**Background**

Police, fire and inspection crews need pictures from above within minutes of arriving. They need a folding camera quadcopter that one person carries in a case, sets up by hand and flies with a compact camera. About 100 will be built a year.

**Goals**

- Take-off mass of 2.47 kg. This includes an 800 g payload: the camera and whatever holds and steadies it.
- Hover for 0.24 h on one charge at 14.8 V and 265 W, with a fifth of the charge left.
- Full thrust of 12 N at each rotor.
- Keep the horizon level while the aircraft leans 25° to either side. Aim from 15° above the horizon to straight down, at any compass bearing, and correct for the aircraft's movements at 90°/s.
- Keep rotor vibration out of the picture.
- Change rotors, payload and battery without tools.
- Stop all rotors with one control that can be reached with the body closed.

**Constraints**

- In flight: at most 1.0 m square over the turning rotors, and 330 mm high standing on the ground.
- Packed, with rotors and payload off: within 900 x 200 x 330 mm.
- Camera: up to 250 g, with a body 101.6 mm wide, 58 mm high and 25 mm deep. The lens reaches 39 mm ahead of the body. It has a 1/4-20 tripod thread underneath and a micro-USB socket in one end.
- A hard landing at 3 g, even on one foot, leaves the aircraft fit to fly. The payload's mounting carries 24 N.
- An arm set for flight holds against a 15 N sideways push at its rotor.
- Used outdoors, including light drizzle.

# The design

**What the brief asks of the airframe**

At 2.47 kg each rotor carries 6.1 N in hover and 12 N at full thrust. A 3 g landing on one foot puts 2.47 x 9.81 x 3 = 73 N into one leg. A 15 N push at a rotor tries to swing its arm. The case is the tightest limit, because it allows only 200 mm of width.

**Rotor size against the case**

Hover power falls as rotors grow. With 330 mm rotors the ideal power is 406/330 = 1.23 times that of 406 mm ones, which cuts 0.24 h to about 0.20 h. At the other limit, 470 mm rotors fill the 1 m square. Their arms are 45 mm longer, and the packed length becomes 897 mm of the 900 allowed. I take 406 mm. The rotor axes stand 466 mm apart, so neighbouring discs clear by 60 mm.

**Arms that fold flat**

An arm could fold downward, but with its foot it would then hang 245 + 99 = 344 mm below its pivot. With 69 mm of body above the pivot, that makes 413 mm of packed height against 330. I put the fold axes upright at x, y = ±60 mm, so two centre plates take the thrust moment, 12 x 0.245 = 2.9 N m, and the lock sees only sideways loads. Each arm turns 45° to lie lengthwise.

The plates are 2 mm 7075 aluminium, laser cut, with a 20 mm gap. A 5 mm shoulder bolt pressed into the lower plate carries each arm between nylon washers. The latch is a sprung button 18 mm from the pivot. Its barrel stands in one of two reamed holes, for open and folded. Pressed 2.5 mm, only its thin stem remains in the plate, and that runs along a slot to the other hole. The 15 N push gives 15 x 245 / 18 = 204 N on the button, or about 57 MPa on the 2.4 x 1.5 mm of plate that bears it beside the slot.

The arm is a 7075 tube, 18 mm at the root and 24 mm at the pod, step-drilled for lightness. Even a one-foot landing, with 73 N at 324 mm from the pivot, stresses it to only about 60 MPa, so stiffness matters more than strength.

**Pods, legs and landing**

At 400 pods a year, laser-sintered PA12 gives tube socket, board slots and screw columns in one piece without a tool. Nylon creeps under screws, so two long M3 screws per pod tighten on aluminium sleeves.

Each leg is a 3 mm 7075 blade, 12 mm wide where it leaves the dome under the pod and splayed 26°. The foot touches 74 mm further out, so one-foot landing stress is 73 x 74 / 18 mm³ = 300 MPa, against a yield near 500.

**Rotor drives**

The motors are bought 3510 outrunner parts, 400 rpm/V, driving directly. That constant gives 0.024 N m per ampere. Full thrust at 4,300 rpm needs an estimated 12 A, or 0.29 N m. The motor is rated at 0.2 and peaks at 0.35, so full thrust is only for short bursts. Hover needs about 0.17 N m at the estimated 2.83 kg. Two 684 bearings, 17.5 mm between centres, sit in a turned aluminium seat that also carries the stator.

Rotors are moulded in PA6-GF30, because the thin twisted blades must repeat. Each sits on a hub that spins onto an M6 thread by hand. Clockwise motors have left-handed threads, so torque tightens every hub and none fits the wrong motor.

**Steadying the camera**

A pan axis would need a third motor of 72 g. Strut, yoke and cradle with camera already come to an estimated 770 g of the 800, so the aircraft's own yaw does the panning. Roll and tilt each get a hollow-shaft motor rated at 0.1 N m. A 0.25 kg camera 10 mm out of balance needs 0.25 x 9.81 x 0.01 = 0.025 N m.

A one-sided yoke would hang the whole cradle on the tilt motor's bearings. I hold it at both ends, with a 6800 bearing opposite the motor. The yoke bar and camera tray are 5052 sheet, which takes the tight bends that 7075 would not. The bearing housing slides along its trunnion before it is screwed down, and so takes up bending error. Sintered shells cover the bar and overlap the motors.

**Hanging and releasing the payload**

Four silicone balls of 3.5 N/mm carry the payload. With 0.8 kg it bounces at √(14,000/0.8)/2π = 21 Hz, under half the rotors' 54 Hz in hover. At 24 N, shared evenly, it sinks 1.7 mm, just short of the 1.8 mm to the posts' heads. Those heads are wider than the plate's holes and catch the payload if a ball tears. A milled dovetail shoe slides in from the rear. A thumb screw clamps it, and a sprung lever is the second catch.

**Body, battery and wiring**

A 5,400 mAh pack lies in a sintered tray under a vacuum-formed polycarbonate canopy. The canopy hooks on two tabs at the nose and is held by one thumb screw at the tail. A red latching button points aft below the canopy's rim. It cuts the supply of all gate drivers, whatever the autopilot sends. A radio switch, taped into the trough of the tray's tail, lies in series with it, and the pilot carries its transmitter.

Two 18 AWG wires and a throttle lead run inside each arm, with slack at the fold. The payload's leads cross the dampers in a loose loop to spring contacts, which feed the gimbal board in the strut. From there the leads to the yoke and cradle pass through the hollow roll shaft.

**Building and servicing it**

Each arm is finished on the bench, with motor, driver board, leg and latch. The lower plate gets its bolts, spacers, power board and payload mount, then the arms are threaded onto the bolts and plugged in. The upper plate follows with tray, nose deck and autopilot. Gimbal and rotors come last. An arm comes out after the upper plate is lifted.

**Check against the brief**

- Take-off mass: missed. The pieces add up to an estimated 2.83 kg, 15% over. I see no cheap way to shed 0.36 kg, over two thirds of the battery's weight: will the buyer take 2.83 kg? The payload's 800 g is probably missed too: damper plate, receiver, silicone balls and their screws also hold the camera, and add roughly 40 g to the 770 g. Will the buyer take that as well?
- Hover: missed by 1%, on an estimate that is still to be tested. The pack gives 14.8 x 5.4 x 0.8 = 64 Wh, which is 0.24 h at 265 W. That power is an estimate at 2.8 kg. At 2.83 kg it grows to 265 x (2.83/2.8)^1.5 = 269 W, which leaves 0.238 h.
- Thrust of 12 N a rotor: to be tested. The total is 1.73 times the estimated weight.
- Size in flight: met, 873 mm square over the discs and 295 mm high.
- Packed size: met, about 807 x 166 x 295 mm.
- Aiming: met for range, with ±30° of roll and 20° up to 90° down; the stops lie a few degrees beyond. The drives are set for 120°/s; steadiness at speed is to be tested. In yaw only the aircraft's own turning aims and corrects; whether the rotors' torque gives it 90°/s has to be worked out. The camera can't be moved fore and aft to balance the tilt axis.
- Camera: met. The body stands between cheeks 128 mm apart, with 8 mm at one end for an angled plug.
- Vibration: to be tested. With a 16 mm root an arm's stiffness would be about 3 x 71,700 x 2,370 / 232³ = 41 N/mm. With 0.225 kg at its end it would resonate near 68 Hz, inside the rotors' 54 to 72 Hz. The 18 mm root gives 3 x 71,700 x 3,940 / 232³ = 68 N/mm and 87 Hz, a fifth above full speed, for about 40 g on the whole aircraft. I balance each rotor to 1 g mm, which leaves 0.2 N at full speed. The sum takes the root as rigid, so a tap test on a locked arm must show what pivot and latch give away.
- Hard landing: to be tested. At 2.83 kg one foot takes 83 N. The leg sees 340 MPa and holds, but the arm's pivot takes 83 x 0.324 = 27 N m, nine times the thrust moment. With the plates 22 mm apart between centres, that puts about 1,200 N across the 5 mm bolt at each. Bolt, plates and root fitting must be worked out for it before release; then pivot, nylon dome and foot need drop tests.
- Payload mounting at 24 N: to be tested at the dampers. Shared evenly, the load leaves 0.1 mm of travel; with the payload's centre 2 mm off theirs, some of them already meet the posts' heads. That centre must be worked out, and the posts' shanks lengthened if it lies that far off.
- Sideways push: met, with 57 MPa on the plate against a yield near 500, though latch and pivot clearances allow about 1.5 mm of play at the rotor.
- Changes without tools: met for rotors, payload and battery: hubs, thumb screws, lever, strap and plug all work by hand.
- Single stop: met, at the tail with the canopy closed, though a hand has to come in beneath the turning rear rotors. The rotors coast to rest, as they have no brake. The pilot therefore has a stop in hand too: the radio switch in series with the button, opened by its own radio link. Its bistable relay moves only on a coded signal, so loss of that link in flight doesn't trip it. Out of range it can't stop the rotors either, and that range is to be tested.
- Drizzle: to be tested. The gap between the centre plates is open at the sides, and the power board lies in it. All circuit boards, the radio switch's too, therefore get a coat of acrylic lacquer once they are soldered and checked, with their plugs masked. That makes repairs slower, and isn't in the model's build order yet.

**Still open**

- Take-off and payload mass, and the 1% of hover time that goes with them: wait for the buyer's answer.
- Yaw rate, the payload's centre, and the strength of pivot bolts, plates and root fittings in a one-foot landing: to be worked out before release.

design.py (build123d, millimetres) builds the pieces and their assembly, and ends with product, the parts list, where each made piece names the folder of its shop programs. Its other words: bodies: what moves as one, the first standing still; joins: how the copies of a body hold; joints: a tree, each at 0 in the pose drawn; stops: copies that meet at the end of a range; springs: their two ends; cables: drawn only; order: each copy with the way it comes from, and how far; show: about six seconds of the product at work; yearly: how many are made in a year; spec: the ratings, loads, sizes and flows of such a product; drives: what moves each axis; tools: tool points with their payload; balances: it walks, flies, swims or balances. Part 1 of 3:

FILE: design.py
"""Folding camera quadcopter with a two-axis gimbal. The nose points to -y; left (port) is +x."""

import functools
import math

from build123d import *


# ---------------------------------------------------------------- layout
ARM_Z = 226  # arm centres above the floor
PIVOT = 60  # fold axes, from both centre planes
ARM = 245  # fold axis to rotor axis
FOLD = 45
ARM_WAYS = {"front left": 315, "rear left": 45, "rear right": 135, "front right": 225}
FOLD_WAYS = (-1, 1, -1, 1)
SPINS = (-1, 1, -1, 1)  # 1: anticlockwise from above
BLADE_WAYS = (-40, -20, -100, -55)
RIM_Z = 249  # seam between canopy and chin
TILT_Y, TILT_Z = -27, 84  # where the gimbal's axes cross
ROLL_SLOPE = 5  # the roll axis rises to the rear
CAMERA_DOWN = 10
ROLL_RANGE, TILT_UP, TILT_DOWN = 30, 20, 90
M3_CLEAR, PILOT_22, PILOT_29 = 3.4, 1.7, 2.3
SCREW_SEAT = 2.5  # plastic under a sunk screw head
GLUE_GAP = 0.3  # in sintered sockets
INSERT_D, INSERT_L = 4, 4

# ---------------------------------------------------------------- centre frame
PLATE_T, PLATE_GAP = 2, 20
LOWER_Z = ARM_Z - PLATE_GAP / 2 - PLATE_T
UPPER_Z = ARM_Z + PLATE_GAP / 2
TOP_Z = UPPER_Z + PLATE_T
PLATE_CORNER = [(44, 60), (54, 69), (66, 69), (77, 44), (77, 36), (54, 10)]
PLATE_ROUND = 6
LOWER_WINDOWS = [(0, 41, 50, 24), (0, -41, 50, 24), (29, 0, 30, 32), (-29, 0, 30, 32), (0, 0, 16, 32)]  # x, y, width, length
UPPER_WINDOWS = [(0, 40, 40, 24), (0, -26, 40, 50), (0, 13, 36, 16)]
WINDOW_ROUND = 4
SPACER_D = 6
PIVOT_D, PIVOT_PLAY, BOLT_SEAT_D, BOLT_PRESS = 5, 0.03, 6, 0.04  # each bolt is pressed into the lower plate, and the arm is threaded on it
BOLT_HEAD_D, BOLT_HEAD_H, BOLT_SHOULDER, BOLT_THREAD, BOLT_HEX, BOLT_HEX_DEEP = 9, 3.5, 23.5, 8, 3, 2.2
BOLT_RELIEF_D, BOLT_RELIEF_L, THRUST_T, WASHER_T, PIVOT_SPRING_T = 3, 1.6, 1, 0.8, 0.5

# ---------------------------------------------------------------- arm root and latch, from the fold axis
ROOT_W, ROOT_H, ROOT_TAIL, ROOT_NOSE = 17, PLATE_GAP - 2 * THRUST_T, 23.5, 13
PLUG_D, PLUG_END, PLUG_BORE, SLEEVE_L = 13.9, 37, 11, 8
WIRE_WINDOW, WIRE_WINDOW_ROUND = (-11.5, 9.5, 11.5), 2  # from, to, height
STOP_U, STOP_OVER = 19, 1  # two spacers meet the tail here, a degree past open and past folded, so the latch always finds its hole
LATCH_U, LATCH_TRAVEL, LATCH_PLAY = 18, 2.5, 0.04
LATCH_D, LATCH_STEM_D, LATCH_SLOT, LATCH_PAD_D, LATCH_PAD_H = 5.5, 2.5, 3.1, 5, 1.5
LATCH_HEAD_D, LATCH_BORE, LATCH_ROOM_D, LATCH_BUSH_D, LATCH_BUSH_PRESS = 7, 5, 7.4, 8, 0.03
LATCH_TIP, LATCH_NOSE, LATCH_SEAT, LATCH_FLOOR, LATCH_TOP = -6.5, -1.8, 7, 8.5, 14  # heights over the lower plate
SPRING_D, SPRING_WIRE, SPRING_COILS, SPRING_FREE = 4.6, 0.45, 6, 10.5  # 2 N engaged, 4 N pressed
SPRING_FITTED = LATCH_TOP + LATCH_TRAVEL - LATCH_FLOOR

TUBE_L, TUBE_ROOT_D, TUBE_TIP_D, TUBE_TAPER_L, TUBE_BORE = 230, 18, 24, 208, 14  # the root's width keeps the arm's resonance above the rotors' 72 Hz
TUBE_WALL, TUBE_BORED_TO = 0.7, 136
TUBE_STEPS = [(19, 108), (18, 78), (16, 52)]  # drill, floor; a stepped bore that leaves at least 1 mm at each step
DOWEL_D, DOWEL_L = 2, 4
DOWEL_AT = (15, 220)  # along the tube

# ---------------------------------------------------------------- pod, from where arm and rotor axes cross
POD_D, POD_WALL, POD_TOP, POD_BOTTOM, DOME_H = 46, 1.5, 21, -18, 29
POD_BORE = POD_D - 2 * POD_WALL
SPIGOT_H = 2.5
POD_SCREW_V, POD_SCREW_L, COLUMN_D, ARM_SOCKET_WALL = 17, 45, 7.6, 2.5
POD_SLEEVE_D, POD_SLEEVE_L, POD_WASHER_D, POD_WASHER_T = 4.5, 40, 7, 0.5  # the screws tighten on metal sleeves, with 0.9 N m
POD_SQUEEZE = 0.4  # pod and dome, drawn unclamped, are this much longer than the sleeves, so they are tight before the screws seat
WINDOW_D, WINDOW_L, WINDOW_HEAD_D, WINDOW_SINK = 4, 2, 5, 0.3
POD_LIGHT_Z, DOME_LIGHTS = 3, (20, 44)  # the dome's lights in degrees round its ellipse
BOARD_T, ARM_WIRE_HOLE, BATTERY_WIRE_HOLE = 1.6, 1.75, 3
DRIVER_U = 5
DRIVER_HALF = [(19.5, 16.2), (19.5, -13), (17.9, -13), (17.9, -23), (10, -38)]
PHASE_PADS = [(-12, 11.5), (0, 11.5), (12, 11.5)]
DRIVER_LIGHTS = [(0, 2.3), (0, -27), (0, -35.5)]
SUPPLY_PADS = {"plus": (-5.5, -3.5), "minus": (5.5, -3.5), "signal": (0, -7)}

# ---------------------------------------------------------------- leg and foot, along the leg from where it leaves the dome
LEG_U, LEG_SPLAY = 5, 26
LEG_T, LEG_TOP_W, LEG_END_W, LEG_SOCKET, LEG_SCREW_S = 3, 12, 8, 22, 12
LEG_SOCKET_WALL, DOME_FLOOR, DOME_SCOOP_Z = 3, 7.5, -28
LOOP_R, LOOP_WIRE, LOOP_IN, LOOP_SPREAD, LOOP_APART = 11.5, 4, 8, 25, 3.5
LOOP_CROSS = math.sqrt(LOOP_R**2 - LOOP_IN**2)
FOOT_END = LOOP_CROSS + 1.5
TOE = (15, 14, 7.5)


def sin(angle):
    return math.sin(math.radians(angle))


def cos(angle):
    return math.cos(math.radians(angle))


LOOP_LOW = (LOOP_IN * cos(LOOP_SPREAD) * sin(LEG_SPLAY) + LOOP_WIRE / 2
            + LOOP_R * math.hypot(cos(LEG_SPLAY), cos(LOOP_SPREAD) * sin(LEG_SPLAY)))
FOOT_S = (ARM_Z + POD_BOTTOM - DOME_H - LOOP_LOW) / cos(LEG_SPLAY)  # the loops touch the floor
LEG_L = round(FOOT_S + FOOT_END - 0.1, 1)

# ---------------------------------------------------------------- rotor drive, from the seat's underside
SEAT_T = 4.5
MOTOR_Z = POD_TOP - SEAT_T
SEAT_D, SEAT_SHOULDER_D, SEAT_TOP, SEAT_RELIEF_D = POD_BORE - 0.2, 15, 21.5, 7.5
SEAT_VENT_D, SEAT_VENT_R, SEAT_VENTS = 9, 14, (-45, 0, 45, 135, 180, 225)
MOTOR_BEARING = (4, 9, 4, 5.6)  # 684: bore, outside, width, inner ring
STATOR_D, STATOR_BORE, STATOR_H, STATOR_Z, STATOR_TEETH, COIL_END = 35, 12, 10, 8.5, 12, 2.8
RING_D, RING_BORE, RING_H, MAGNETS = 42.6, 35.6, 12, 14
RING_Z = STATOR_Z + (STATOR_H - RING_H) / 2
BELL_D, BELL_RIM, BELL_ROOF, BELL_TOP, BELL_ROUND = 45, 5.1, 26.2, 28, 5
BELL_CAP_D, BELL_CAP_Z = 44, 21
NECK_D, NECK_TOP, GRUB_Z, GRUB_WAY, GRUB_L = 19, 33, 30.5, 90, 6
BELL_VENT_D, BELL_VENT_R, BELL_VENTS = 7, 13.6, 6
PRESS, BEARING_PRESS, BEARING_SLIP = 0.02, 0.005, 0.01  # outer rings are pressed (K6), inner rings slide (g6)
MOTOR_JOURNAL = MOTOR_BEARING[0] - BEARING_SLIP
SHAFT_END, SHOULDER_D, SHIM_T, WAVE_T, CLIP_T, CLIP_GROOVE = -2.2, 5.5, 0.2, 0.4, 0.6, 3.2
RACE_SPACER_D, RACE_SPACER_BORE, RACE_SPACER_SHORT = 7, 4.1, 0.1  # a little short, so the wave washer sets the bearings' preload
SHAFT_D, COLLAR_D, COLLAR_T, HUB_PILOT_L, SPIGOT_PLAY = 6.5, 9, 1.2, 2, 0.03
HUB_THREAD, HUB_PITCH, HUB_RELIEF_D, HUB_RELIEF_L = 6, 1, 4.6, 1.5  # M6: right-handed on anticlockwise motors, left-handed on clockwise ones
HUB_L, HUB_W, HUB_T, HUB_SPIGOT_D, HUB_BORE_H = 44, 22, 5, 9, 2.5
MARK_D, MARK_DEEP, HUB_MARKS = 2, 0.5, [(12, 0), (-12, 0)]  # dots on the left-handed shafts and hubs
ROTOR_SCREWS, ROTOR_HOLE_D, ROTOR_ROOT_W, ROTOR_ROOT_T = [(16, 0), (-16, 0)], 3.2, 20, 4
HUB_H = HUB_T + ROTOR_ROOT_T
SHAFT_TOP = NECK_TOP + HUB_H
BLADE_EDGE = 0.5
BLADE = [  # radius, chord, thickness, angle (137 mm of pitch), rise of the middle
    (30, 23, 4, 6, -0.3), (40, 30, 3.8, 15, -1), (52, 38, 3.4, 19, -1.8), (68, 42, 3, 18, -2.5), (90, 41, 2.6, 14, -2.7),
    (115, 37, 2.2, 11, -2.5), (140, 32, 1.9, 9, -2.2), (165, 26, 1.6, 7.5, -1.9), (185, 20, 1.4, 6.5, -1.6), (197, 15, 1.3, 6, -1.4), (203, 9, 1.2, 6, -1.3)]
CAMBER = 0.04

# ---------------------------------------------------------------- canopy, chin and what they hide, from the seam
PLAN = [(0, -147), (33, -136), (51, -108), (58, -68), (64, -10), (68, 45), (65, 92), (45, 122), (0, 138)]
CANOPY = dict(rise=46, crown=15, powers=(2.2, 2, 3), leans=(0.06, 0.03, 0.05))  # fullness and draft of side, nose and tail
CHIN = dict(rise=-48, crown=-60, powers=(4.5, 3.6, 2), leans=(0.38, 0.03, 0))
CANOPY_WALL, CHIN_WALL, SEAM_GAP = 1, 1.4, 0.3
CHIN_END_Y, CHIN_END_LEAN = -75, 0.33
CHIN_RELIEF_Y, CHIN_RELIEF = -125, 3  # the rim falls toward the nose, so the canopy can tip up on its tabs
CHIN_NOTCH_H, CHIN_NOTCH_CLEAR = 4, 1  # room in the rear edge for the folded arms' root fittings
CHIN_SCREWS = [(27, -133), (-27, -133), (50, -84), (-50, -84)]
CHIN_SEAT_Z = -8
TAB_AT, TAB_Z, TAB_W, TAB_T, TAB_CATCH = (40, -128), 4, 7, 2, 1.2
SLOT_SAW_D, SLOT_W, SLOT_DEEP, SLOT_BACK = 32, 2.5, 2.2, 1
NOSE_VENT_D, NOSE_VENT_Z = 2.5, 3.5
THUMB_Z = 7
DECK_Z, DECK_T = -5.5, 2
DECK_RIB_X, DECK_RIB_T, DECK_RIB_TOP, DECK_WEB_T, DECK_SCREW_Y = 31, 2.5, 16, 1.5, (-20, -54)  # deep ribs keep the nose's first mode far above the rotors' 72 Hz
DECK_SCREWS = [(s * DECK_RIB_X, y) for s in (1, -1) for y in DECK_SCREW_Y]
DECK_WINDOWS = [(21, -94, 14, 18), (-21, -94, 14, 18), (0, -102, 18, 8)]
MAST_Y, MAST_TOP = -84, 14
GNSS, RADIO, RADIO_Y = (25, 25, 8), (33, 24.4, 4), -120
PILOT_BOARD, PILOT_Y, PILOT_Z, PILOT_HOLES = (56, 40), -94, -19, (47, 31)
PILOT_PLUGS = {"link": (0, 16), "gnss": (19, 0), "radio": (-19, 0)}
GROMMET_D, GROMMET_WAIST, GROMMET_FLANGE = 6.5, 4, 1.5

# ---------------------------------------------------------------- battery and power board
BATTERY, BATTERY_Y = (50, 155, 38), 15
TRAY_T, TRAY_END_T, TRAY_WALL_H, TRAY_PLAY = 1.5, 4, 9.5, 0.5
TAIL_W, TAIL_H, TAIL_FLOOR = 19, 7, 2
RADIO_SWITCH, RADIO_SWITCH_Y = (13, 26, 9), 112  # the pilot's stop lies in the tail's trough
TRAY_SCREWS = [(x, y) for x in (31, -31) for y in (45, -10)]
STRAP_Y, STRAP_W, STRAP_T = 13, 20, 1.2
XT60, XT60_AT, XT60_PITCH = (15.6, 16, 8.2), (37, 67, 14), 7.2  # XT60 connector, from the tray's underside
XT60_GRIP, HOLDER_T, HOLDER_BARB = (-6.5, -2, 0.7), 1.5, 0.6  # the socket's grip recess: from, to, depth
BUTTON_X, BUTTON_Z = -16, 3.5  # the arming button's axis, from the tray's underside: beside the tail and below the canopy's rim
BUTTON_D, BUTTON_L, BUTTON_THREAD, BUTTON_BUSH_L, BUTTON_CAP_D, BUTTON_CAP_H = 9.5, 12, 7, 5, 6, 5  # M7x0.75 panel push button; its cap passes through the nut
CUP_D, CUP_L, CUP_BORE, CUP_FLOOR, CUP_HOLE, CUP_LEAD = 13, 9, 10, 2, 7.3, 0.5  # holds the button
POWER_BOARD, POWER_HOLES, POWER_LIFT = (90, 54), (80, 44), 2
POWER_Z = LOWER_Z + PLATE_T + POWER_LIFT
POWER_TOP = POWER_Z + BOARD_T
BATTERY_PADS = {"plus": (XT60_AT[0] - XT60_PITCH / 2, 6), "minus": (XT60_AT[0] + XT60_PITCH / 2, 6)}
XT30, XT30_PINS, XT30_HOLE = (10.2, 5.2), {"minus": -2.5, "plus": 2.5}, 1.9  # XT30 connector: width and height, from its pins
XT30_FACE, XT30_NOSE, XT30_END = 8.5, 14, 18.5
ARM_SOCKET, THROTTLE_PLUG, CLIP_X, CLIP_Y = (28, 18.5), (14, 23), 30.5, 52.5
MAINS_D, ARM_WIRE_D, PHASE_D, SIGNAL_D = 3.6, 2.3, 1.5, 1.6
POWER_PLUGS = {"link": (0, -23), "button": (-6.5, 23), "payload": (4, 21.5)}
LINK_WAYS = ("+5V", "GIMBAL", "ARM", "THROTTLE1", "THROTTLE2", "THROTTLE3", "THROTTLE4", "VOLTS", "AMPS", "GND")

# ---------------------------------------------------------------- payload mount
DAMPER_AT, DAMPER_Z = (60, 31), 206
DAMPER_CORNER = [(22, 25), (56, 38.5), (67.5, 38.5), (67.5, 23), (34, 9)]
DAMPER_D, DAMPER_WALL, DAMPER_WAIST, DAMPER_BORE, DAMPER_FLANGE_D, DAMPER_FLANGE = 14, 1.5, 9, 7.2, 11.5, 1.2
POST_HEAD_D, POST_HEAD_H, POST_SHANK_D, POST_SHANK_L, POST_THREAD, POST_DRILL = 10, 6, 5, 11, 8, 10
POST_COLLAR_D, POST_COLLAR_T = 7, 1
RECEIVER_W, RECEIVER_H, RECEIVER_FRONT, RECEIVER_REAR, RECEIVER_FLARE, RECEIVER_FLARE_L = 62, 6, -28, 22, 2, 5
RECEIVER_SCREWS, RECEIVER_SINK = (52, 30), 1
LEVER_X, LEVER_END, LEVER_T, LEVER_BARB, LEVER_RAMP = -21, 88, 5, 2, 9
CLAMP_Z, CLAMP_NUT_X, CLAMP_L = 2.7, 26.8, 25  # the thumb screw on the shoe's flank
SHOE_W, SHOE_FRONT, SHOE_NECK_REAR, SHOE_REAR, SHOE_LAND, SHOE_H, SHOE_FLANK = 36, -22, 20, 42, 2, 6.5, 30  # a 60 degree dovetail
SHOE_NOSE, SHOE_NOSE_L, SHOE_RAMP, CHANNEL_W, CHANNEL_DEEP = 2.5, 6, 1.2, 10, 1.5
TONGUE_W, TONGUE_END, TONGUE_RAMP = 5, 62, 12
SHOE_SCREWS, SHOE_SINK, SHOE_PLAY, CATCH_PLAY = (18, 26), 2.1, 0.6, 0.3
CONTACT_D, CONTACT_FLANGE_D, CONTACT_FLANGE, CONTACT_WAYS, CONTACT_PITCH, PAD_SINK, OUTLET_H = 14, 17, 1.5, 6, 1.5, 0.4, 4
SHOE_Z = DAMPER_Z - SHOE_H

# ---------------------------------------------------------------- gimbal strut, from the post's top
STRUT_WALL = 1.5
POST_D, POST_BOTTOM, POST_CAP_H = 45, -38, 3
NECK_TUBE_D, NECK_TUBE_FROM = 43, (5, -14)
PORT_D, PORT_AT, PORT_DEEP = 18, 28, 2  # a rimmed, blanked port under the neck; along its tube
CAPSULE_Y, CAPSULE_TOP_Z, CAPSULE_TOP_R, CAPSULE_R = 110, -52, 23.5, 27
CAPSULE_Z = TILT_Z + (CAPSULE_Y - TILT_Y) * math.tan(math.radians(ROLL_SLOPE)) - SHOE_Z
BARREL_D, BARREL_WALL = 47, 3
COVER_Y = 117
COVER_SCREWS = [(0, -34), (11, -122), (-11, -122)]
GIMBAL_BOARD, GIMBAL_BOARD_Z, GIMBAL_HOLES = (38, 66), -80, (31, 52)
GIMBAL_BOARD_Y = COVER_Y - 2
GIMBAL_PLUGS = {"supply": (0, 27.5), "roll": (13, 17), "tilt": (-13, 6), "roll angle": (11, -17), "tilt angle": (-11, -17),
                "sensor": (-6, -28), "video": (6, -28)}
AERIAL_Y, AERIAL_D, AERIAL_L = 111, 3.6, 23

# ---------------------------------------------------------------- yoke and cradle, from where the axes cross
YOKE_D, YOKE_WALL, YOKE_END_X, YOKE_MOUTH_D = 49, 1.3, 68, 42
MITRE_X, MITRE_TURN, BOW_STRAIGHT, BOW_R, BOW_TURN = 87, 60, 16, 30, 105
COLLAR_OUT_D = 45
YOKE_SCREWS = [(s * x, y) for s in (1, -1) for x, y in ((96, -17), (113, 34), (34, 84))]
GIMBAL_MOTOR_D, GIMBAL_MOTOR_L, GIMBAL_BASE_L, GIMBAL_BORE, FACE_PCD, FACE_THREAD = 40, 22, 7, 8, 22, 6.5
CRADLE_X, CRADLE_T, CRADLE_BEND_R, CRADLE_PAD_D, CRADLE_NECK_W = 66, 2, 2, 30, 16
CRADLE_FLOOR, CRADLE_FRONT, CRADLE_LIP_L, CRADLE_LIP_H = 48, -11, 40, 9
BAR_T, BAR_H, BAR_BEND_R, BAR_Y, BAR_CUT, BAR_PAD_D = 3, 20, 4, 69, 30, 32
BAR_X = CRADLE_X + GIMBAL_MOTOR_L
ROLL_FACE_Y = BAR_Y + BAR_T + GIMBAL_MOTOR_L
BUSH_D, BUSH_PILOT = 10, 1.5  # the bushes reach into the motors' faces and centre them
STOP_R, STOP_T, STOP_BEYOND, ROLL_STOP_W, ROLL_STOP_L, TILT_STOP_W = 22.5, 3, 3, 10, 5, 8  # lugs, a few degrees beyond the ranges
COMB_X, COMB_Y = 22, 27
IDLER_BEARING = (10, 19, 5, 12.9)  # 6800
TRUNNION_T, TRUNNION_BORE, IDLER_D, IDLER_BORE, IDLER_WIRE_D, IDLER_WIRE_Z = 4.5, 7.5, 28, 16, 8, 5.5
IDLER_FLOAT, IDLER_CLEAR = 1.5, 4  # the idler slides on the trunnion and is screwed where it finds itself: it takes up what the bends stray
IDLER_L = GIMBAL_MOTOR_L - TRUNNION_T - IDLER_FLOAT
CAMERA, CAMERA_AT, LENS_X = (101.6, 25, 58), (-5, 3), 7
LENS = [(56, -20), (47, -33), (38, -48)]  # diameter, front
CAMERA_PLUG, CAMERA_PLUG_Z, USB_TONGUE, LEAD_OFF = (7, 13, 7), 20.5, (5, 6.9, 1.85), 2.7  # micro-USB B, angled
FOCUS_LAMP, FOCUS_LAMP_D = (-18, 24), 3
TRIPOD_D, TRIPOD_SLIDE = 6.35, 10  # 1/4-20 UNC tripod thread
SENSOR_BOARD, SENSOR_X, SENSOR_PLUG = (14, 15), 54, (0, -4)
SENSOR_WAYS = ("+3V3", "GND", "SCL", "SDA")
VIDEO = (24, 6, 19)


# ================================================================ shared sketches and features
def half_section(points):
    """A face in the XZ plane to revolve: corners (r, z), or (r, z, fillet)."""
    with BuildSketch() as sketch:
        with BuildLine():
            Polyline([p[:2] for p in points], close=True)
        make_face()
        for r, z, radius in (p for p in points if len(p) == 3):
            fillet(sketch.vertices().sort_by_distance((r, z, 0))[0], radius)
    return Plane.XZ * sketch.sketch


def pillar(d, z0, z1, mode=Mode.ADD):
    """A round boss at each of the current locations."""
    with Locations((0, 0, (z0 + z1) / 2)):
        Cylinder(d / 2, abs(z1 - z0), mode=mode)


def bore(d, z0, z1):
    pillar(d, z0, z1, Mode.SUBTRACT)


def block(xs, ys, zs, mode=Mode.ADD):
    """A pad or pocket between two values on each axis."""
    with Locations(tuple(sum(pair) / 2 for pair in (xs, ys, zs))):
        Box(*(abs(b - a) for a, b in (xs, ys, zs)), mode=mode)


def both(size):
    return -size / 2, size / 2


def polar(r, angle):
    return r * cos(angle), r * sin(angle)


def four(x, y):
    return [(x, -y), (x, y), (-x, y), (-x, -y)]


def grid(size):
    return four(size[0] / 2, size[1] / 2)


def symmetric(corner):
    """A closed outline, anticlockwise, from its corners in the first quadrant."""
    upper = corner[::-1] + [(-x, y) for x, y in corner]
    return upper + [(-x, -y) for x, y in upper]


def facing(origin, way):
    """A location whose z points along way."""
    return Location(Plane(origin, z_dir=way))


ARMS = [Pos(x, y, ARM_Z) * Rot(0, 0, way) for (x, y), way in zip(four(PIVOT, PIVOT), ARM_WAYS.values())]
ARM_SOCKETS = [Pos(x, y, POWER_TOP) * Rot(0, 0, 0 if y > 0 else 180) for x, y in four(*ARM_SOCKET)]
FACE_HOLES = [polar(FACE_PCD / 2, a) for a in (45, 135, 225, 315)]
STOP_V = (ROOT_W + SPACER_D) / 2
OPEN_STOPS = [tuple((arm * Rot(0, 0, -way * STOP_OVER) * Pos(-STOP_U, way * STOP_V)).position)[:2] for arm, way in zip(ARMS, FOLD_WAYS)]
FOLD_STOPS = [tuple((arm * Rot(0, 0, way * (FOLD + STOP_OVER)) * Pos(-STOP_U, -way * STOP_V)).position)[:2] for arm, way in zip(ARMS, FOLD_WAYS)]
LATCH_ARCS = [[tuple((arm * Rot(0, 0, way * FOLD * k / 2) * Pos(-LATCH_U, 0)).position)[:2] for k in range(3)] for arm, way in zip(ARMS, FOLD_WAYS)]
LATCH_HOLES = [end for arc in LATCH_ARCS for end in arc[::2]]  # open and folded
STRAP_SLOTS = [(s * (BATTERY[0] / 2 + 1), STRAP_Y, 3.4, STRAP_W + 4) for s in (1, -1)]
BATTERY_WIRE_SLOT = (XT60_AT[0], BATTERY_PADS["plus"][1], 14, 20, 3)  # the XT60 passes through its bush
UPPER_OPENINGS = [*UPPER_WINDOWS, *STRAP_SLOTS, BATTERY_WIRE_SLOT]


# ================================================================ centre frame
def plate_outline(corner):
    with BuildSketch() as sketch:
        Polygon(symmetric(corner), align=None)
        fillet(sketch.vertices(), PLATE_ROUND)
    return sketch.sketch


def window(x, y, width, length, corner=WINDOW_ROUND):
    with BuildSketch() as sketch:
        with Locations((x, y)):
            RectangleRounded(width, length, min(corner, width / 2 - 0.1, length / 2 - 0.1))
    return sketch.sketch


LOWER_HOLES = {M3_CLEAR: OPEN_STOPS + FOLD_STOPS + four(*DAMPER_AT) + grid(POWER_HOLES), BOLT_SEAT_D: four(PIVOT, PIVOT), LATCH_D: LATCH_HOLES}
UPPER_HOLES = {M3_CLEAR: OPEN_STOPS + FOLD_STOPS + TRAY_SCREWS + DECK_SCREWS, PIVOT_D: four(PIVOT, PIVOT)}
DAMPER_HOLES = {M3_CLEAR: grid(RECEIVER_SCREWS), DAMPER_WAIST: four(*DAMPER_AT), CONTACT_D + 0.1: [(0, 0)]}


def centre_plate(corner, holes, windows=(), arcs=()):
    with BuildPart() as plate:
        extrude(plate_outline(corner), PLATE_T)
        for opening in windows:
            extrude(window(*opening), PLATE_T, mode=Mode.SUBTRACT)
        for arc in arcs:  # the way of a latch's stem
            with BuildSketch():
                SlotArc(Edge.make_three_point_arc(*arc), LATCH_SLOT)
            extrude(amount=PLATE_T, dir=(0, 0, 1), mode=Mode.SUBTRACT)
        for d, places in holes.items():
            with Locations(*places):
                Hole(d / 2)
    return plate.part


def make_lower_plate():
    return centre_plate(PLATE_CORNER, LOWER_HOLES, LOWER_WINDOWS, LATCH_ARCS)


def make_upper_plate():
    return centre_plate(PLATE_CORNER, UPPER_HOLES, UPPER_OPENINGS)


def make_damper_plate():
    return centre_plate(DAMPER_CORNER, DAMPER_HOLES)


def make_spacer():
    with BuildPart() as spacer:
        pillar(SPACER_D, 0, PLATE_GAP)
        chamfer(spacer.edges().filter_by(GeomType.CIRCLE), 0.3)
        Hole(3 / 2)
    return spacer.part


SHOULDER_R = (PIVOT_D - PIVOT_PLAY) / 2
BOLT_TIP = -BOLT_SHOULDER - BOLT_THREAD
BOLT_SEAT_R, BOLT_SEAT_L = (BOLT_SEAT_D + BOLT_PRESS) / 2, PLATE_T - 0.1
BOLT_PROFILE = [(SHOULDER_R - 0.45, -BOLT_SHOULDER), (SHOULDER_R, 0.45 - BOLT_SHOULDER), (SHOULDER_R, -BOLT_SEAT_L),
                (BOLT_SEAT_R - 0.3, -BOLT_SEAT_L), (BOLT_SEAT_R, 0.3 - BOLT_SEAT_L), (BOLT_SEAT_R, 0), (BOLT_HEAD_D / 2, 0)]


def make_pivot_bolt():
    with BuildPart() as bolt:
        revolve(half_section([
            (0, BOLT_TIP), (1.5, BOLT_TIP), (2, BOLT_TIP + 0.5), (2, -BOLT_SHOULDER - BOLT_RELIEF_L),
            (BOLT_RELIEF_D / 2, -BOLT_SHOULDER - BOLT_RELIEF_L), (BOLT_RELIEF_D / 2, -BOLT_SHOULDER), *BOLT_PROFILE,
            (BOLT_HEAD_D / 2, BOLT_HEAD_H - 0.5), (BOLT_HEAD_D / 2 - 0.5, BOLT_HEAD_H), (0, BOLT_HEAD_H)]), Axis.Z)
        with BuildSketch(Plane.XY.offset(BOLT_HEAD_H)):
            RegularPolygon(BOLT_HEX / 2, 6, major_radius=False)
        extrude(amount=-BOLT_HEX_DEEP, mode=Mode.SUBTRACT)
        bore(BOLT_HEX, BOLT_HEAD_H - BOLT_HEX_DEEP - 0.8, BOLT_HEAD_H)  # chip room for the broach
    return bolt.part


# ================================================================ arm
def wire_window():
    return window((WIRE_WINDOW[0] + WIRE_WINDOW[1]) / 2, 0, WIRE_WINDOW[1] - WIRE_WINDOW[0], WIRE_WINDOW[2], WIRE_WINDOW_ROUND)


def make_root_fitting():
    with BuildPart() as fitting:
        block((-ROOT_TAIL, ROOT_NOSE), both(ROOT_W), both(ROOT_H))
        with Locations(Plane.YZ):
            pillar(PLUG_D, ROOT_NOSE, PLUG_END)
        chamfer(fitting.faces().sort_by(Axis.X)[-1].edges(), 0.5)
        extrude(Plane.XZ * wire_window(), ROOT_W, both=True, mode=Mode.SUBTRACT)  # the wires leave here, beside the pivot
        with Locations(Plane.YZ):
            bore(PLUG_BORE, WIRE_WINDOW[1] - WIRE_WINDOW_ROUND, PLUG_END)
        bore(PIVOT_D, *both(ROOT_H))
        with Locations((-LATCH_U, 0, -PLATE_GAP / 2)):
            bore(LATCH_ROOM_D, 0, LATCH_TOP + LATCH_TRAVEL)
            bore(LATCH_BUSH_D, 0, LATCH_SEAT)
        with Locations((ROOT_NOSE + DOWEL_AT[0], 0)):
            bore(DOWEL_D + 0.05, -ROOT_H / 2, 0)
    return fitting.part


LATCH_R = (LATCH_D - LATCH_PLAY) / 2
LATCH_BARREL = [(LATCH_R - 0.3, LATCH_NOSE), (LATCH_R, LATCH_NOSE + 0.3), (LATCH_R, LATCH_SEAT), (LATCH_HEAD_D / 2, LATCH_SEAT)]


def make_latch_button():
    """The barrel stands in a hole of the lower plate. Pressed up, it leaves only the stem in the plate, and that runs along the slot to the other hole."""
    pad, head = LATCH_PAD_D / 2, LATCH_HEAD_D / 2
    with BuildPart() as button:
        revolve(half_section([
            (0, LATCH_TIP), (pad - 0.4, LATCH_TIP), (pad, LATCH_TIP + 0.4), (pad, LATCH_TIP + LATCH_PAD_H), (LATCH_STEM_D / 2, LATCH_TIP + LATCH_PAD_H),
            (LATCH_STEM_D / 2, LATCH_NOSE), *LATCH_BARREL, (head, LATCH_TOP - 0.4), (head - 0.4, LATCH_TOP), (0, LATCH_TOP)]), Axis.Z)
        bore(LATCH_BORE, LATCH_FLOOR, LATCH_TOP)
    return button.part


def make_latch_bush():
    """Guides the button and keeps it in the fitting."""
    with BuildPart() as bush:
        pillar(LATCH_BUSH_D + LATCH_BUSH_PRESS, THRUST_T, LATCH_SEAT)
        chamfer(bush.faces().sort_by(Axis.Z)[-1].edges(), 0.25)
        Hole(LATCH_D / 2)
    return bush.part


def make_latch_spring():
    with BuildPart() as spring:
        pillar(SPRING_D, 0, SPRING_FITTED)
        Hole(SPRING_D / 2 - SPRING_WIRE)
    return spring.part


TUBE_TAPER_BORE = [(TUBE_TIP_D / 2 - TUBE_WALL, TUBE_L), (TUBE_TIP_D / 2 - TUBE_WALL, TUBE_TAPER_L),
                   ((TUBE_ROOT_D + (TUBE_TIP_D - TUBE_ROOT_D) * TUBE_BORED_TO / TUBE_TAPER_L) / 2 - TUBE_WALL, TUBE_BORED_TO)]


def make_arm_tube():
    """Along z from the root."""
    with BuildPart() as tube:
        revolve(half_section([(0, 0), (TUBE_ROOT_D / 2, 0), (TUBE_TIP_D / 2, TUBE_TAPER_L), (TUBE_TIP_D / 2, TUBE_L - 0.3),
                              (TUBE_TIP_D / 2 - 0.3, TUBE_L), (0, TUBE_L)]), Axis.Z)
        Hole(TUBE_BORE / 2)
        revolve(half_section([(0, TUBE_L), *TUBE_TAPER_BORE, (0, TUBE_BORED_TO)]), Axis.Z, mode=Mode.SUBTRACT)
        for d, floor in TUBE_STEPS:
            point = d / 2 * math.tan(math.radians(20))
            revolve(half_section([(0, floor - point), (d / 2, floor), (d / 2, TUBE_L), (0, TUBE_L)]), Axis.Z, mode=Mode.SUBTRACT)
        with Locations(*[facing((0, 0, z), (1, 0, 0)) for z in DOWEL_AT]):
            bore(DOWEL_D, 0, TUBE_TIP_D)
    return tube.part


# ================================================================ pod
TUBE_END_U = ROOT_NOSE + TUBE_L - ARM
POD_DOWEL_U = ROOT_NOSE + DOWEL_AT[1] - ARM
POD_SCREWS = [(0, POD_SCREW_V), (0, -POD_SCREW_V)]
POD_SCREW_Z = MOTOR_Z - POD_SLEEVE_L - POD_SQUEEZE
POD_LIGHT = facing((POD_D / 2 - WINDOW_SINK, 0, POD_LIGHT_Z), (1, 0, 0))
DOME_LIGHT = [facing((POD_D / 2 * cos(t), 0, POD_BOTTOM - DOME_H * sin(t)), (DOME_H * cos(t), 0, -POD_D / 2 * sin(t))) * Pos(0, 0, -WINDOW_SINK)
              for t in DOME_LIGHTS]
LEG = Pos(LEG_U, 0, POD_BOTTOM - DOME_H) * Rot(0, -LEG_SPLAY, 0)
LEG_SCREW_SEAT = LEG_T / 2 + LEG_SOCKET_WALL
LEG_SCREW = LEG * facing((-LEG_SCREW_SEAT, 0, LEG_SCREW_S), (-1, 0, 0))


def window_seat():
    bore(WINDOW_D + GLUE_GAP, -WINDOW_L - 1, 0)
    bore(WINDOW_HEAD_D + GLUE_GAP, 0, 2)


def make_pod():
    socket_d = TUBE_TIP_D + GLUE_GAP
    with BuildPart() as pod:
        pillar(POD_D, POD_BOTTOM, POD_TOP)
        Hole(POD_BORE / 2)
        with BuildPart() as inside:
            pillar(POD_D, MOTOR_Z - 1.5, MOTOR_Z)  # ledge for the motor seat
            Hole(POD_BORE / 2 - 1.5)
            with Locations(Plane.YZ):
                pillar(socket_d + 2 * ARM_SOCKET_WALL, -POD_D / 2, TUBE_END_U + POD_WALL)
            block((-POD_D / 2, TUBE_END_U + POD_WALL), both(2 * POD_SCREW_V + COLUMN_D), both(ARM_SOCKET_WALL))  # webs from the socket to the columns
            with Locations((POD_DOWEL_U, 0)):
                pillar(6, -TUBE_TIP_D / 2 - 3, 0)
            with Locations(*POD_SCREWS):
                pillar(COLUMN_D, POD_BOTTOM + SPIGOT_H + 0.1, MOTOR_Z)
            for s in (1, -1):
                block((-1, DRIVER_U + BOARD_T + 1.6), (s * 18.2, s * POD_D / 2), (POD_BOTTOM + SPIGOT_H + 0.1, MOTOR_Z))
            pillar(POD_BORE + POD_WALL, POD_BOTTOM, POD_TOP, Mode.INTERSECT)
        block((DRIVER_U - 0.15, DRIVER_U + BOARD_T + 0.15), both(2 * DRIVER_HALF[0][0] + 0.4), (DRIVER_HALF[1][1], MOTOR_Z), Mode.SUBTRACT)
        with Locations(Plane.YZ):
            bore(socket_d, -POD_D, TUBE_END_U)
            bore(TUBE_TIP_D - 4, TUBE_END_U, TUBE_END_U + POD_WALL)
        bore(8, MOTOR_Z + SHAFT_END - 0.8, MOTOR_Z)  # room for the shaft's end
        with Locations((POD_DOWEL_U, 0)):
            bore(DOWEL_D + GLUE_GAP, POD_BOTTOM, 0)
        with Locations(*POD_SCREWS):
            bore(POD_SLEEVE_D + 0.3, POD_BOTTOM, POD_TOP)
        with Locations(POD_LIGHT):
            window_seat()
    return pod.part


def half_egg(wall):
    with BuildPart() as egg:
        with BuildSketch(Plane.XZ):
            with Locations((0, POD_BOTTOM)):
                Ellipse(POD_D / 2 - wall, DOME_H - wall)
                Rectangle(POD_D, 2 * DOME_H, align=(Align.MIN, Align.MAX), mode=Mode.INTERSECT)
        revolve(axis=Axis.Z)
    return egg.part.rotate(Axis.Z, 60)


def make_dome():
    with BuildPart() as inside:
        with Locations(LEG):
            block(both(2 * LEG_SCREW_SEAT), both(LEG_TOP_W + 2 * LEG_SOCKET_WALL), (-8, LEG_SOCKET + 1.5))
        pillar(POD_D, POD_BOTTOM - DOME_H, POD_BOTTOM - DOME_H + DOME_FLOOR)  # solid round the socket's mouth
        block(both(LEG_SOCKET_WALL), both(2 * POD_SCREW_V), (POD_BOTTOM - DOME_H, POD_BOTTOM - 8))  # rib from the socket to the screw bosses
        with Locations(LEG_SCREW):
            pillar(9, 0, 20)
        with Locations(*POD_SCREWS):
            pillar(POD_WASHER_D + 2.4, POD_BOTTOM - DOME_H, POD_BOTTOM)
        for s in (1, -1):  # webs from the bosses to the skin
            block(both(POD_WASHER_D + 2.4), (s * POD_SCREW_V, s * POD_D), (POD_BOTTOM - DOME_H, POD_SCREW_Z))
        block((DRIVER_U - 0.3, POD_D), both(POD_D), (DRIVER_HALF[-1][1] - 0.3, POD_BOTTOM), Mode.SUBTRACT)  # room for the driver board
        add(half_egg(POD_WALL / 2), mode=Mode.INTERSECT)
    with BuildPart() as dome:
        add(half_egg(0))
        add(half_egg(POD_WALL), mode=Mode.SUBTRACT)
        rim = POD_BORE / 2 - 0.15
        revolve(half_section([(rim - 1.3, POD_BOTTOM - 1), (rim + 0.6, POD_BOTTOM - 3), (rim + 0.6, POD_BOTTOM), (rim, POD_BOTTOM),
                              (rim, POD_BOTTOM + SPIGOT_H - 0.5), (rim - 0.5, POD_BOTTOM + SPIGOT_H), (rim - 1.3, POD_BOTTOM + SPIGOT_H)]), Axis.Z)
        add(inside.part)
        with Locations(*POD_SCREWS):
            pillar(COLUMN_D, POD_BOTTOM, POD_BOTTOM + SPIGOT_H)
            bore(POD_SLEEVE_D + 0.3, POD_SCREW_Z, 0)
            bore(POD_WASHER_D + 0.4, POD_BOTTOM - DOME_H, POD_SCREW_Z)
        for s in (1, -1):  # the screws' wells open outward, and leave no feather edge
            block(both(POD_WASHER_D + 0.4), (s * POD_SCREW_V, s * POD_D), (POD_BOTTOM - DOME_H, DOME_SCOOP_Z), Mode.SUBTRACT)
        with Locations(LEG):
            block((-LEG_T / 2, LEG_T / 2 + 0.3), both(LEG_TOP_W + 0.4), (-8, LEG_SOCKET), Mode.SUBTRACT)
        with Locations(LEG_SCREW):
            bore(M3_CLEAR, -LEG_SCREW_SEAT, 0)
            bore(6.2, 0, 25)
        with Locations(*DOME_LIGHT):
            window_seat()
    return dome.part


WINDOW_PROFILE = [(WINDOW_D / 2 - 0.3, -WINDOW_L), (WINDOW_D / 2, -WINDOW_L + 0.3), (WINDOW_D / 2, 0), (WINDOW_HEAD_D / 2, 0), (WINDOW_HEAD_D / 2, 0.5),
                  (WINDOW_HEAD_D / 2 - 0.4, 0.9)]


def make_light_window():
    with BuildPart() as lens:
        revolve(half_section([(0, -WINDOW_L), *WINDOW_PROFILE, (0, WINDOW_PROFILE[-1][1])]), Axis.Z)
    return lens.part


def leg_outline():
    with BuildSketch() as sketch:
        Polygon((-LEG_END_W / 2, -LEG_L), (LEG_END_W / 2, -LEG_L), (LEG_TOP_W / 2, 0), (LEG_TOP_W / 2, LEG_SOCKET),
                (-LEG_TOP_W / 2, LEG_SOCKET), (-LEG_TOP_W / 2, 0), align=None)
        ends = sketch.vertices().group_by(Axis.Y)
        fillet(ends[0] + ends[-1], 1.5)
    return sketch.sketch


def make_leg():
    """Flat, along y."""
    with BuildPart() as leg:
        extrude(leg_outline(), LEG_T)
        with Locations((0, LEG_SCREW_S)):
            Hole(3 / 2)
    return leg.part


def make_foot():
    """The leg runs along z; x points outward."""
    gap = math.degrees(math.acos(LOOP_IN / LOOP_R))
    with BuildPart() as foot:
        with Locations((TOE[0] / 2 - 4, 0, -LOOP_CROSS - 0.8)):
            Box(*TOE)
        fillet(foot.edges(), 3)
        with BuildPart() as collar:
            with Locations((0, 0, LOOP_CROSS)):
                Box(LEG_T + 3, TOE[1] - 1, LOOP_WIRE + 1.5)
            fillet(collar.edges(), 1.2)
        for s in (1, -1):
            ring = Pos(0, s * LOOP_APART) * Rot(0, 0, -s * LOOP_SPREAD) * Pos(-LOOP_IN, 0) * Rot(90, 0, 0)
            with BuildSketch(Plane(ring * Rot(0, 0, gap) * Rot(90, 0, 0))):
                with Locations((LOOP_R, 0)):
                    Circle(LOOP_WIRE / 2)
            revolve(axis=Axis(ring), revolution_arc=360 - 2 * gap)
        block(both(LEG_T + GLUE_GAP), both(LEG_END_W + 0.6), (-FOOT_END, LOOP_R + LOOP_WIRE), Mode.SUBTRACT)
    return foot.part


def bare_board(outline, *holes):
    """holes: (diameter, places)"""
    with BuildPart() as board:
        with BuildSketch():
            Polygon(outline, align=None)
        extrude(amount=BOARD_T)
        for d, places in holes:
            with Locations(*places):
                Hole(d / 2)
    return board.part


def board_outline(size, corner):
    x, y = size[0] / 2, size[1] / 2
    return symmetric([(x - corner, y), (x, y - corner)])


DRIVER_OUTLINE = DRIVER_HALF[::-1] + [(-x, y) for x, y in DRIVER_HALF]
POWER_OUTLINE, PILOT_OUTLINE = board_outline(POWER_BOARD, 2), board_outline(PILOT_BOARD, 2)
GIMBAL_OUTLINE, SENSOR_OUTLINE = board_outline(GIMBAL_BOARD, 3), board_outline(SENSOR_BOARD, 1)


def make_driver_board():
    return bare_board(DRIVER_OUTLINE, (ARM_WIRE_HOLE, [*PHASE_PADS, SUPPLY_PADS["plus"], SUPPLY_PADS["minus"]]))


def make_power_board():
    return bare_board(POWER_OUTLINE, (3.2, grid(POWER_HOLES)), (BATTERY_WIRE_HOLE, BATTERY_PADS.values()),
                      (XT30_HOLE, [(x + pin, y) for x, y in four(*ARM_SOCKET) for pin in XT30_PINS.values()]))


def make_autopilot_board():
    return bare_board(PILOT_OUTLINE, (GROMMET_WAIST, grid(PILOT_HOLES)))


def make_gimbal_board():
    return bare_board(GIMBAL_OUTLINE, (2.7, grid(GIMBAL_HOLES)))


def make_sensor_board():
    return bare_board(SENSOR_OUTLINE)


# ================================================================ rotor drive
SEAT_TUBE_R = (STATOR_BORE + PRESS) / 2
SEAT_PROFILE = [(SEAT_TUBE_R - 0.4, SEAT_TOP), (SEAT_TUBE_R, SEAT_TOP - 0.4), (SEAT_TUBE_R, STATOR_Z), (SEAT_SHOULDER_D / 2, STATOR_Z),
                (SEAT_SHOULDER_D / 2, SEAT_T), (SEAT_D / 2, SEAT_T), (SEAT_D / 2, 0.4), (SEAT_D / 2 - 0.4, 0)]


def make_motor_seat():
    outside, width = MOTOR_BEARING[1] - BEARING_PRESS, MOTOR_BEARING[2]
    with BuildPart() as seat:
        revolve(half_section([(0, SEAT_TOP), *SEAT_PROFILE, (0, 0)]), Axis.Z)
        Hole(SEAT_RELIEF_D / 2)
        bore(outside, 0, width)
        bore(outside, SEAT_TOP - width, SEAT_TOP)
        chamfer([e for e in seat.edges().filter_by(GeomType.CIRCLE) if abs(e.radius - outside / 2) < 0.01
                 and not width / 2 < e.center().Z < SEAT_TOP - width / 2], 0.3)
        with Locations(*[polar(SEAT_VENT_R, a) for a in SEAT_VENTS]):
            Hole(SEAT_VENT_D / 2)
        with Locations(*POD_SCREWS):
            Hole(3 / 2)
    return seat.part


BELL_OUTSIDE = [(NECK_D / 2 - 0.3, NECK_TOP), (NECK_D / 2, NECK_TOP - 0.3), (NECK_D / 2, BELL_TOP), (BELL_CAP_D / 2, BELL_TOP, BELL_ROUND),
                (BELL_CAP_D / 2, BELL_CAP_Z), (BELL_D / 2, BELL_CAP_Z), (BELL_D / 2, BELL_RIM)]
BELL_INSIDE = [(RING_D / 2 + 0.33, BELL_RIM), (RING_D / 2 + 0.03, BELL_RIM + 0.3), (RING_D / 2 + 0.03, RING_Z + RING_H),
               (RING_D / 2 - 0.6, RING_Z + RING_H), (RING_D / 2 - 0.6, BELL_ROOF, BELL_ROUND - 1.5)]


def make_motor_bell():
    with BuildPart() as bell:
        revolve(half_section([(0, NECK_TOP), *BELL_OUTSIDE, *BELL_INSIDE, (0, BELL_ROOF)]), Axis.Z)
        Hole(SHAFT_D / 2)
        with PolarLocations(BELL_VENT_R, BELL_VENTS):
            Hole(BELL_VENT_D / 2)
        with Locations(facing((0, 0, GRUB_Z), (*polar(1, GRUB_WAY), 0))):
            bore(2.5, 0, NECK_D)
    return bell.part


CLIP_Z = -SHIM_T - CLIP_T
SHOULDER_Z, COLLAR_Z, RELIEF_Z = SEAT_TOP + WAVE_T, BELL_ROOF - COLLAR_T, NECK_TOP + HUB_PILOT_L
SHAFT_SEAT_D, SHAFT_PILOT_D = SHAFT_D + PRESS, SHAFT_D - SPIGOT_PLAY
RACE_SPACER_L = SEAT_TOP - 2 * MOTOR_BEARING[2] - RACE_SPACER_SHORT

def make_bearing_spacer():
    """Between the inner rings; its chamfers keep it off the outer ones."""
    with BuildPart() as spacer:
        pillar(RACE_SPACER_D, 0, RACE_SPACER_L)
        chamfer(spacer.edges().filter_by(GeomType.CIRCLE), (RACE_SPACER_D - SHOULDER_D) / 2)
        Hole(RACE_SPACER_BORE / 2)
    return spacer.part


def motor_shaft(spin):
    """The hub's thread draws the collar up against the bell, so bell, shaft and hub are clamped as one."""
    r, seat, pilot, screw, relief = (d / 2 for d in (MOTOR_JOURNAL, SHAFT_SEAT_D, SHAFT_PILOT_D, HUB_THREAD, HUB_RELIEF_D))
    with BuildPart() as shaft:
        revolve(half_section([
            (0, SHAFT_END), (r - 0.3, SHAFT_END), (r, SHAFT_END + 0.3), (r, CLIP_Z - 0.05), (CLIP_GROOVE / 2, CLIP_Z - 0.05), (CLIP_GROOVE / 2, -SHIM_T),
            (r, -SHIM_T), (r, SHOULDER_Z), (SHOULDER_D / 2, SHOULDER_Z), (SHOULDER_D / 2, COLLAR_Z), (COLLAR_D / 2, COLLAR_Z), (COLLAR_D / 2, BELL_ROOF),
            (seat, BELL_ROOF), (seat, NECK_TOP - 0.5), (pilot, NECK_TOP - 0.5), (pilot, RELIEF_Z), (relief, RELIEF_Z), (relief, RELIEF_Z + HUB_RELIEF_L),
            (screw, RELIEF_Z + HUB_RELIEF_L), (screw, SHAFT_TOP - 0.7), (screw - 0.7, SHAFT_TOP), (0, SHAFT_TOP)]), Axis.Z)
        if spin < 0:
            bore(MARK_D, SHAFT_TOP - MARK_DEEP, SHAFT_TOP)
    return shaft.part


def make_motor_shaft():
    return motor_shaft(1)


def make_motor_shaft_lh():
    return motor_shaft(-1)


def hub(spin):
    """Spun on by hand until it seats on the bell's neck; the motor's torque tightens it, and it won't start on a motor of the other hand."""
    with BuildPart() as part:
        with BuildSketch():
            SlotOverall(HUB_L, HUB_W)
        extrude(amount=HUB_T)
        chamfer(part.faces().sort_by(Axis.Z)[-1].edges(), 0.5)
        pillar(HUB_SPIGOT_D - SPIGOT_PLAY, HUB_T, HUB_H)  # centres the rotor
        chamfer(part.faces().sort_by(Axis.Z)[-1].edges(), 0.4)
        Hole(HUB_THREAD / 2)
        bore(SHAFT_D, 0, HUB_BORE_H)
        chamfer(part.faces().sort_by(Axis.Z)[0].inner_wires()[0].edges(), 0.4)
        with Locations(*ROTOR_SCREWS):
            Hole(3 / 2)
        if spin < 0:
            with Locations(*HUB_MARKS):
                bore(MARK_D, 0, MARK_DEEP)
    return part.part


def make_hub_ccw():
    return hub(1)


def make_hub_cw():
    return hub(-1)


def blade_skins(spin):
    """For each station of the blade on +x: its radius, and the (y, z) of upper and lower skin from edge to edge."""
    stations = []
    for radius, chord, thick, angle, rise in [(HUB_L / 2, ROTOR_ROOT_W, ROTOR_ROOT_T, 0, 0), *BLADE]:
        blend = min((radius - HUB_L / 2) / 25, 1)
        edge = ROTOR_ROOT_T + (BLADE_EDGE - ROTOR_ROOT_T) * blend
        skins = [], []
        for s in (0, 0.05, 0.15, 0.3, 0.5, 0.7, 0.87, 1):  # from the leading edge
            along, swell = chord * (0.45 - s + 0.05 * (1 - blend)), 2.6 * math.sqrt(s) * (1 - s)
            middle = ROTOR_ROOT_T / 2 + rise + along * sin(angle) + blend * CAMBER * chord * (4 * s * (1 - s) - 0.7)
            for skin, side in zip(skins, (1, -1)):
                skin.append((spin * along * cos(angle), middle + side * (edge + (thick - edge) * swell) / 2))
        stations.append((radius, *skins))
    return stations


def rotor(spin):
    """Balanced on its hub to 1 g mm, and kept with it."""
    with BuildPart() as blade:
        for radius, upper, lower in blade_skins(spin):
            with BuildSketch(Plane.YZ.offset(radius)):
                with BuildLine():
                    Spline(upper)
                    Line(upper[-1], lower[-1])
                    Spline(lower[::-1])
                    Line(lower[0], upper[0])
                make_face()
        loft()
    with BuildPart() as part:
        block(both(HUB_L), both(ROTOR_ROOT_W), (0, ROTOR_ROOT_T))
        with PolarLocations(0, 2):
            add(blade.part)
        Hole(HUB_SPIGOT_D / 2)
        with Locations(*ROTOR_SCREWS):
            Hole(ROTOR_HOLE_D / 2)
    return part.part


def make_rotor_ccw():
    return rotor(1)


def make_rotor_cw():
    return rotor(-1)


# ================================================================ canopy, chin, nose deck and battery tray
def waterline(height, wall, rise, crown, powers, leans):
    """Points round the body at a share of its rise, and their z."""
    nose, tail, half = PLAN[0][1], PLAN[-1][1], max(x for x, _ in PLAN)
    side, fore, aft = ((1 - height**n) ** (1 / n) * (1 - lean * height) for n, lean in zip(powers, leans))
    front, rear = crown + (nose + wall - crown) * fore, crown + (tail - wall - crown) * aft
    ring = PLAN[::-1] + [(-x, y) for x, y in PLAN[1:-1]]
    return [(x * side * (half - wall) / half, front + (y - nose) * (rear - front) / (tail - nose)) for x, y in ring], height * (rise - math.copysign(wall, rise))


def hull(shape, wall=0):
    """The canopy's or the chin's body, smaller by wall."""
    with BuildPart() as body:
        for angle in range(0, 85, 7):
            points, z = waterline(sin(angle), wall, **shape)
            with BuildSketch(Plane.XY.offset(z)):
                with BuildLine():
                    Spline(points, periodic=True)
                make_face()
        loft()
    return body.part


@functools.cache
def tab_places():
    """On the canopy's inner wall at each tab; x points outward."""
    points, _ = waterline(TAB_Z / (CANOPY["rise"] - CANOPY_WALL), CANOPY_WALL, **CANOPY)
    line = Edge.make_spline([(x, y, 0) for x, y in points], periodic=True)
    spot = line.closest_points(Vertex(*TAB_AT, 0))[0]
    along = line.tangent_at(spot)
    way = math.degrees(math.atan2(-abs(along.X), abs(along.Y)))
    return [Pos(spot.X, spot.Y, TAB_Z) * Rot(0, 0, way), Pos(-spot.X, spot.Y, TAB_Z) * Rot(0, 0, 180 - way)]


def tail_y(z):
    return waterline(z / CANOPY["rise"], 0, **CANOPY)[0][0][1]


THUMB = facing((0, tail_y(THUMB_Z), THUMB_Z), (0, 1, tail_y(THUMB_Z - 0.5) - tail_y(THUMB_Z + 0.5)))


def saw_centres():
    """Each slot reaches further back than its tab: with its tail lifted, the canopy slides forward off them."""
    return [tab * Pos(SLOT_SAW_D / 2 - SLOT_DEEP + CANOPY_WALL, s * SLOT_BACK, (SLOT_W - TAB_T) / 2) for tab, s in zip(tab_places(), (1, -1))]


def make_canopy():
    with BuildPart() as canopy:
        add(hull(CANOPY))
        add(hull(CANOPY, CANOPY_WALL), mode=Mode.SUBTRACT)
        with Locations(*saw_centres()):
            bore(SLOT_SAW_D, *both(SLOT_W))
        with Locations(THUMB):
            bore(M3_CLEAR, -4, 2)
        with Locations(facing((0, PLAN[0][1], NOSE_VENT_Z), (0, 1, 0))):
            bore(NOSE_VENT_D, -1, 5)
    return canopy.part


def make_chin():
    with BuildPart() as room:
        add(hull(CHIN, CHIN_WALL))
        with Locations(*CHIN_SCREWS):
            bore(7.4, CHIN["rise"], DECK_Z)
    with BuildPart() as chin:
        add(hull(CHIN))
        add(room.part, mode=Mode.SUBTRACT)
        split(bisect_by=Plane((0, CHIN_END_Y, 0), z_dir=(0, 1, CHIN_END_LEAN)), keep=Keep.BOTTOM)
        split(bisect_by=Plane.XY.offset(-SEAM_GAP), keep=Keep.BOTTOM)
        split(bisect_by=Plane((0, CHIN_RELIEF_Y, -SEAM_GAP), z_dir=(0, -sin(CHIN_RELIEF), cos(CHIN_RELIEF))), keep=Keep.BOTTOM)
        with Locations(*CHIN_SCREWS):
            bore(4.8, CHIN["rise"], CHIN_SEAT_Z)
            bore(2.5, CHIN_SEAT_Z, DECK_Z)
        with Locations(*[(s * PIVOT, -PIVOT, ARM_Z + ROOT_H / 2 + CHIN_NOTCH_CLEAR - RIM_Z) for s in (1, -1)]):
            block(both(2 * ROOT_W), (-ROOT_NOSE - CHIN_NOTCH_CLEAR, 0), (-CHIN_NOTCH_H, 0), Mode.SUBTRACT)
    return chin.part


PILOT_POSTS = [(x, y + PILOT_Y) for x, y in grid(PILOT_HOLES)]


def make_nose_deck():
    foot, top, (rear, front) = TOP_Z - RIM_Z, DECK_Z + DECK_T, DECK_SCREW_Y
    with BuildPart() as deck:
        with BuildSketch(Plane.XY.offset(DECK_Z)):
            with BuildLine():
                Spline(waterline(-DECK_Z / (-CHIN["rise"] - CHIN_WALL - 0.4), CHIN_WALL + 0.4, **CHIN)[0], periodic=True)
            make_face()
            split(bisect_by=Plane.XZ.offset(-CHIN_END_Y - 1))
        extrude(amount=DECK_T, dir=(0, 0, 1))
        for opening in DECK_WINDOWS:
            extrude(Pos(0, 0, DECK_Z) * window(*opening), DECK_T, mode=Mode.SUBTRACT)
        for s in (1, -1):
            with BuildSketch(Plane.YZ.offset(s * DECK_RIB_X)):
                Polygon((RADIO_Y, foot), (rear, foot), (rear, foot + 9.5), (front + 8, DECK_RIB_TOP), (MAST_Y, DECK_RIB_TOP), (RADIO_Y - 8, top), (RADIO_Y - 8, DECK_Z), align=None)
            extrude(amount=DECK_RIB_T / 2, both=True)
        block(both(2 * DECK_RIB_X), (MAST_Y, MAST_Y + DECK_WEB_T), (top, MAST_TOP - 4))  # web between the ribs, through the mast
        with Locations(*DECK_SCREWS):
            pillar(6.4, foot, foot + 9.5)
            bore(PILOT_29, foot, foot + 9.5)
        with Locations(*CHIN_SCREWS):
            pillar(5, DECK_Z, DECK_Z + 8)
            bore(PILOT_22, DECK_Z, DECK_Z + 8)
        with Locations(*PILOT_POSTS):
            pillar(5.5, PILOT_Z + BOARD_T + GROMMET_FLANGE, DECK_Z)
            bore(PILOT_22, PILOT_Z, top)
        with Locations((0, MAST_Y)):
            pillar(12, top, MAST_TOP)
            block(both(GNSS[0] - 4), both(GNSS[1] - 4), (MAST_TOP - 1.5, MAST_TOP))
            bore(9, DECK_Z, MAST_TOP)
        with Locations(*tab_places()):
            block((-5.5, -3), both(TAB_W), (DECK_Z - TAB_Z, TAB_T / 2))
        for tab, s in zip(tab_places(), (1, -1)):
            with BuildPart():
                with BuildSketch(Plane(tab * Rot(90, 0, 0))):
                    Polygon((-3, -TAB_T / 2), (TAB_CATCH, -TAB_T / 2), (TAB_CATCH, 0), (-0.2, TAB_T / 2), (-3, TAB_T / 2), align=None)
                extrude(amount=TAB_W / 2, both=True)
                split(bisect_by=Plane((tab * Pos(-0.5, s * TAB_W / 2)).position, z_dir=(-s, 0, 0)))  # its outer side lies along the canopy's slide
    return deck.part


TAIL_POST = Pos(0, 0, RIM_Z - TOP_Z) * THUMB * Pos(0, 0, -CANOPY_WALL - 0.25)
TAIL_POST_Y = round(TAIL_POST.position.Y)
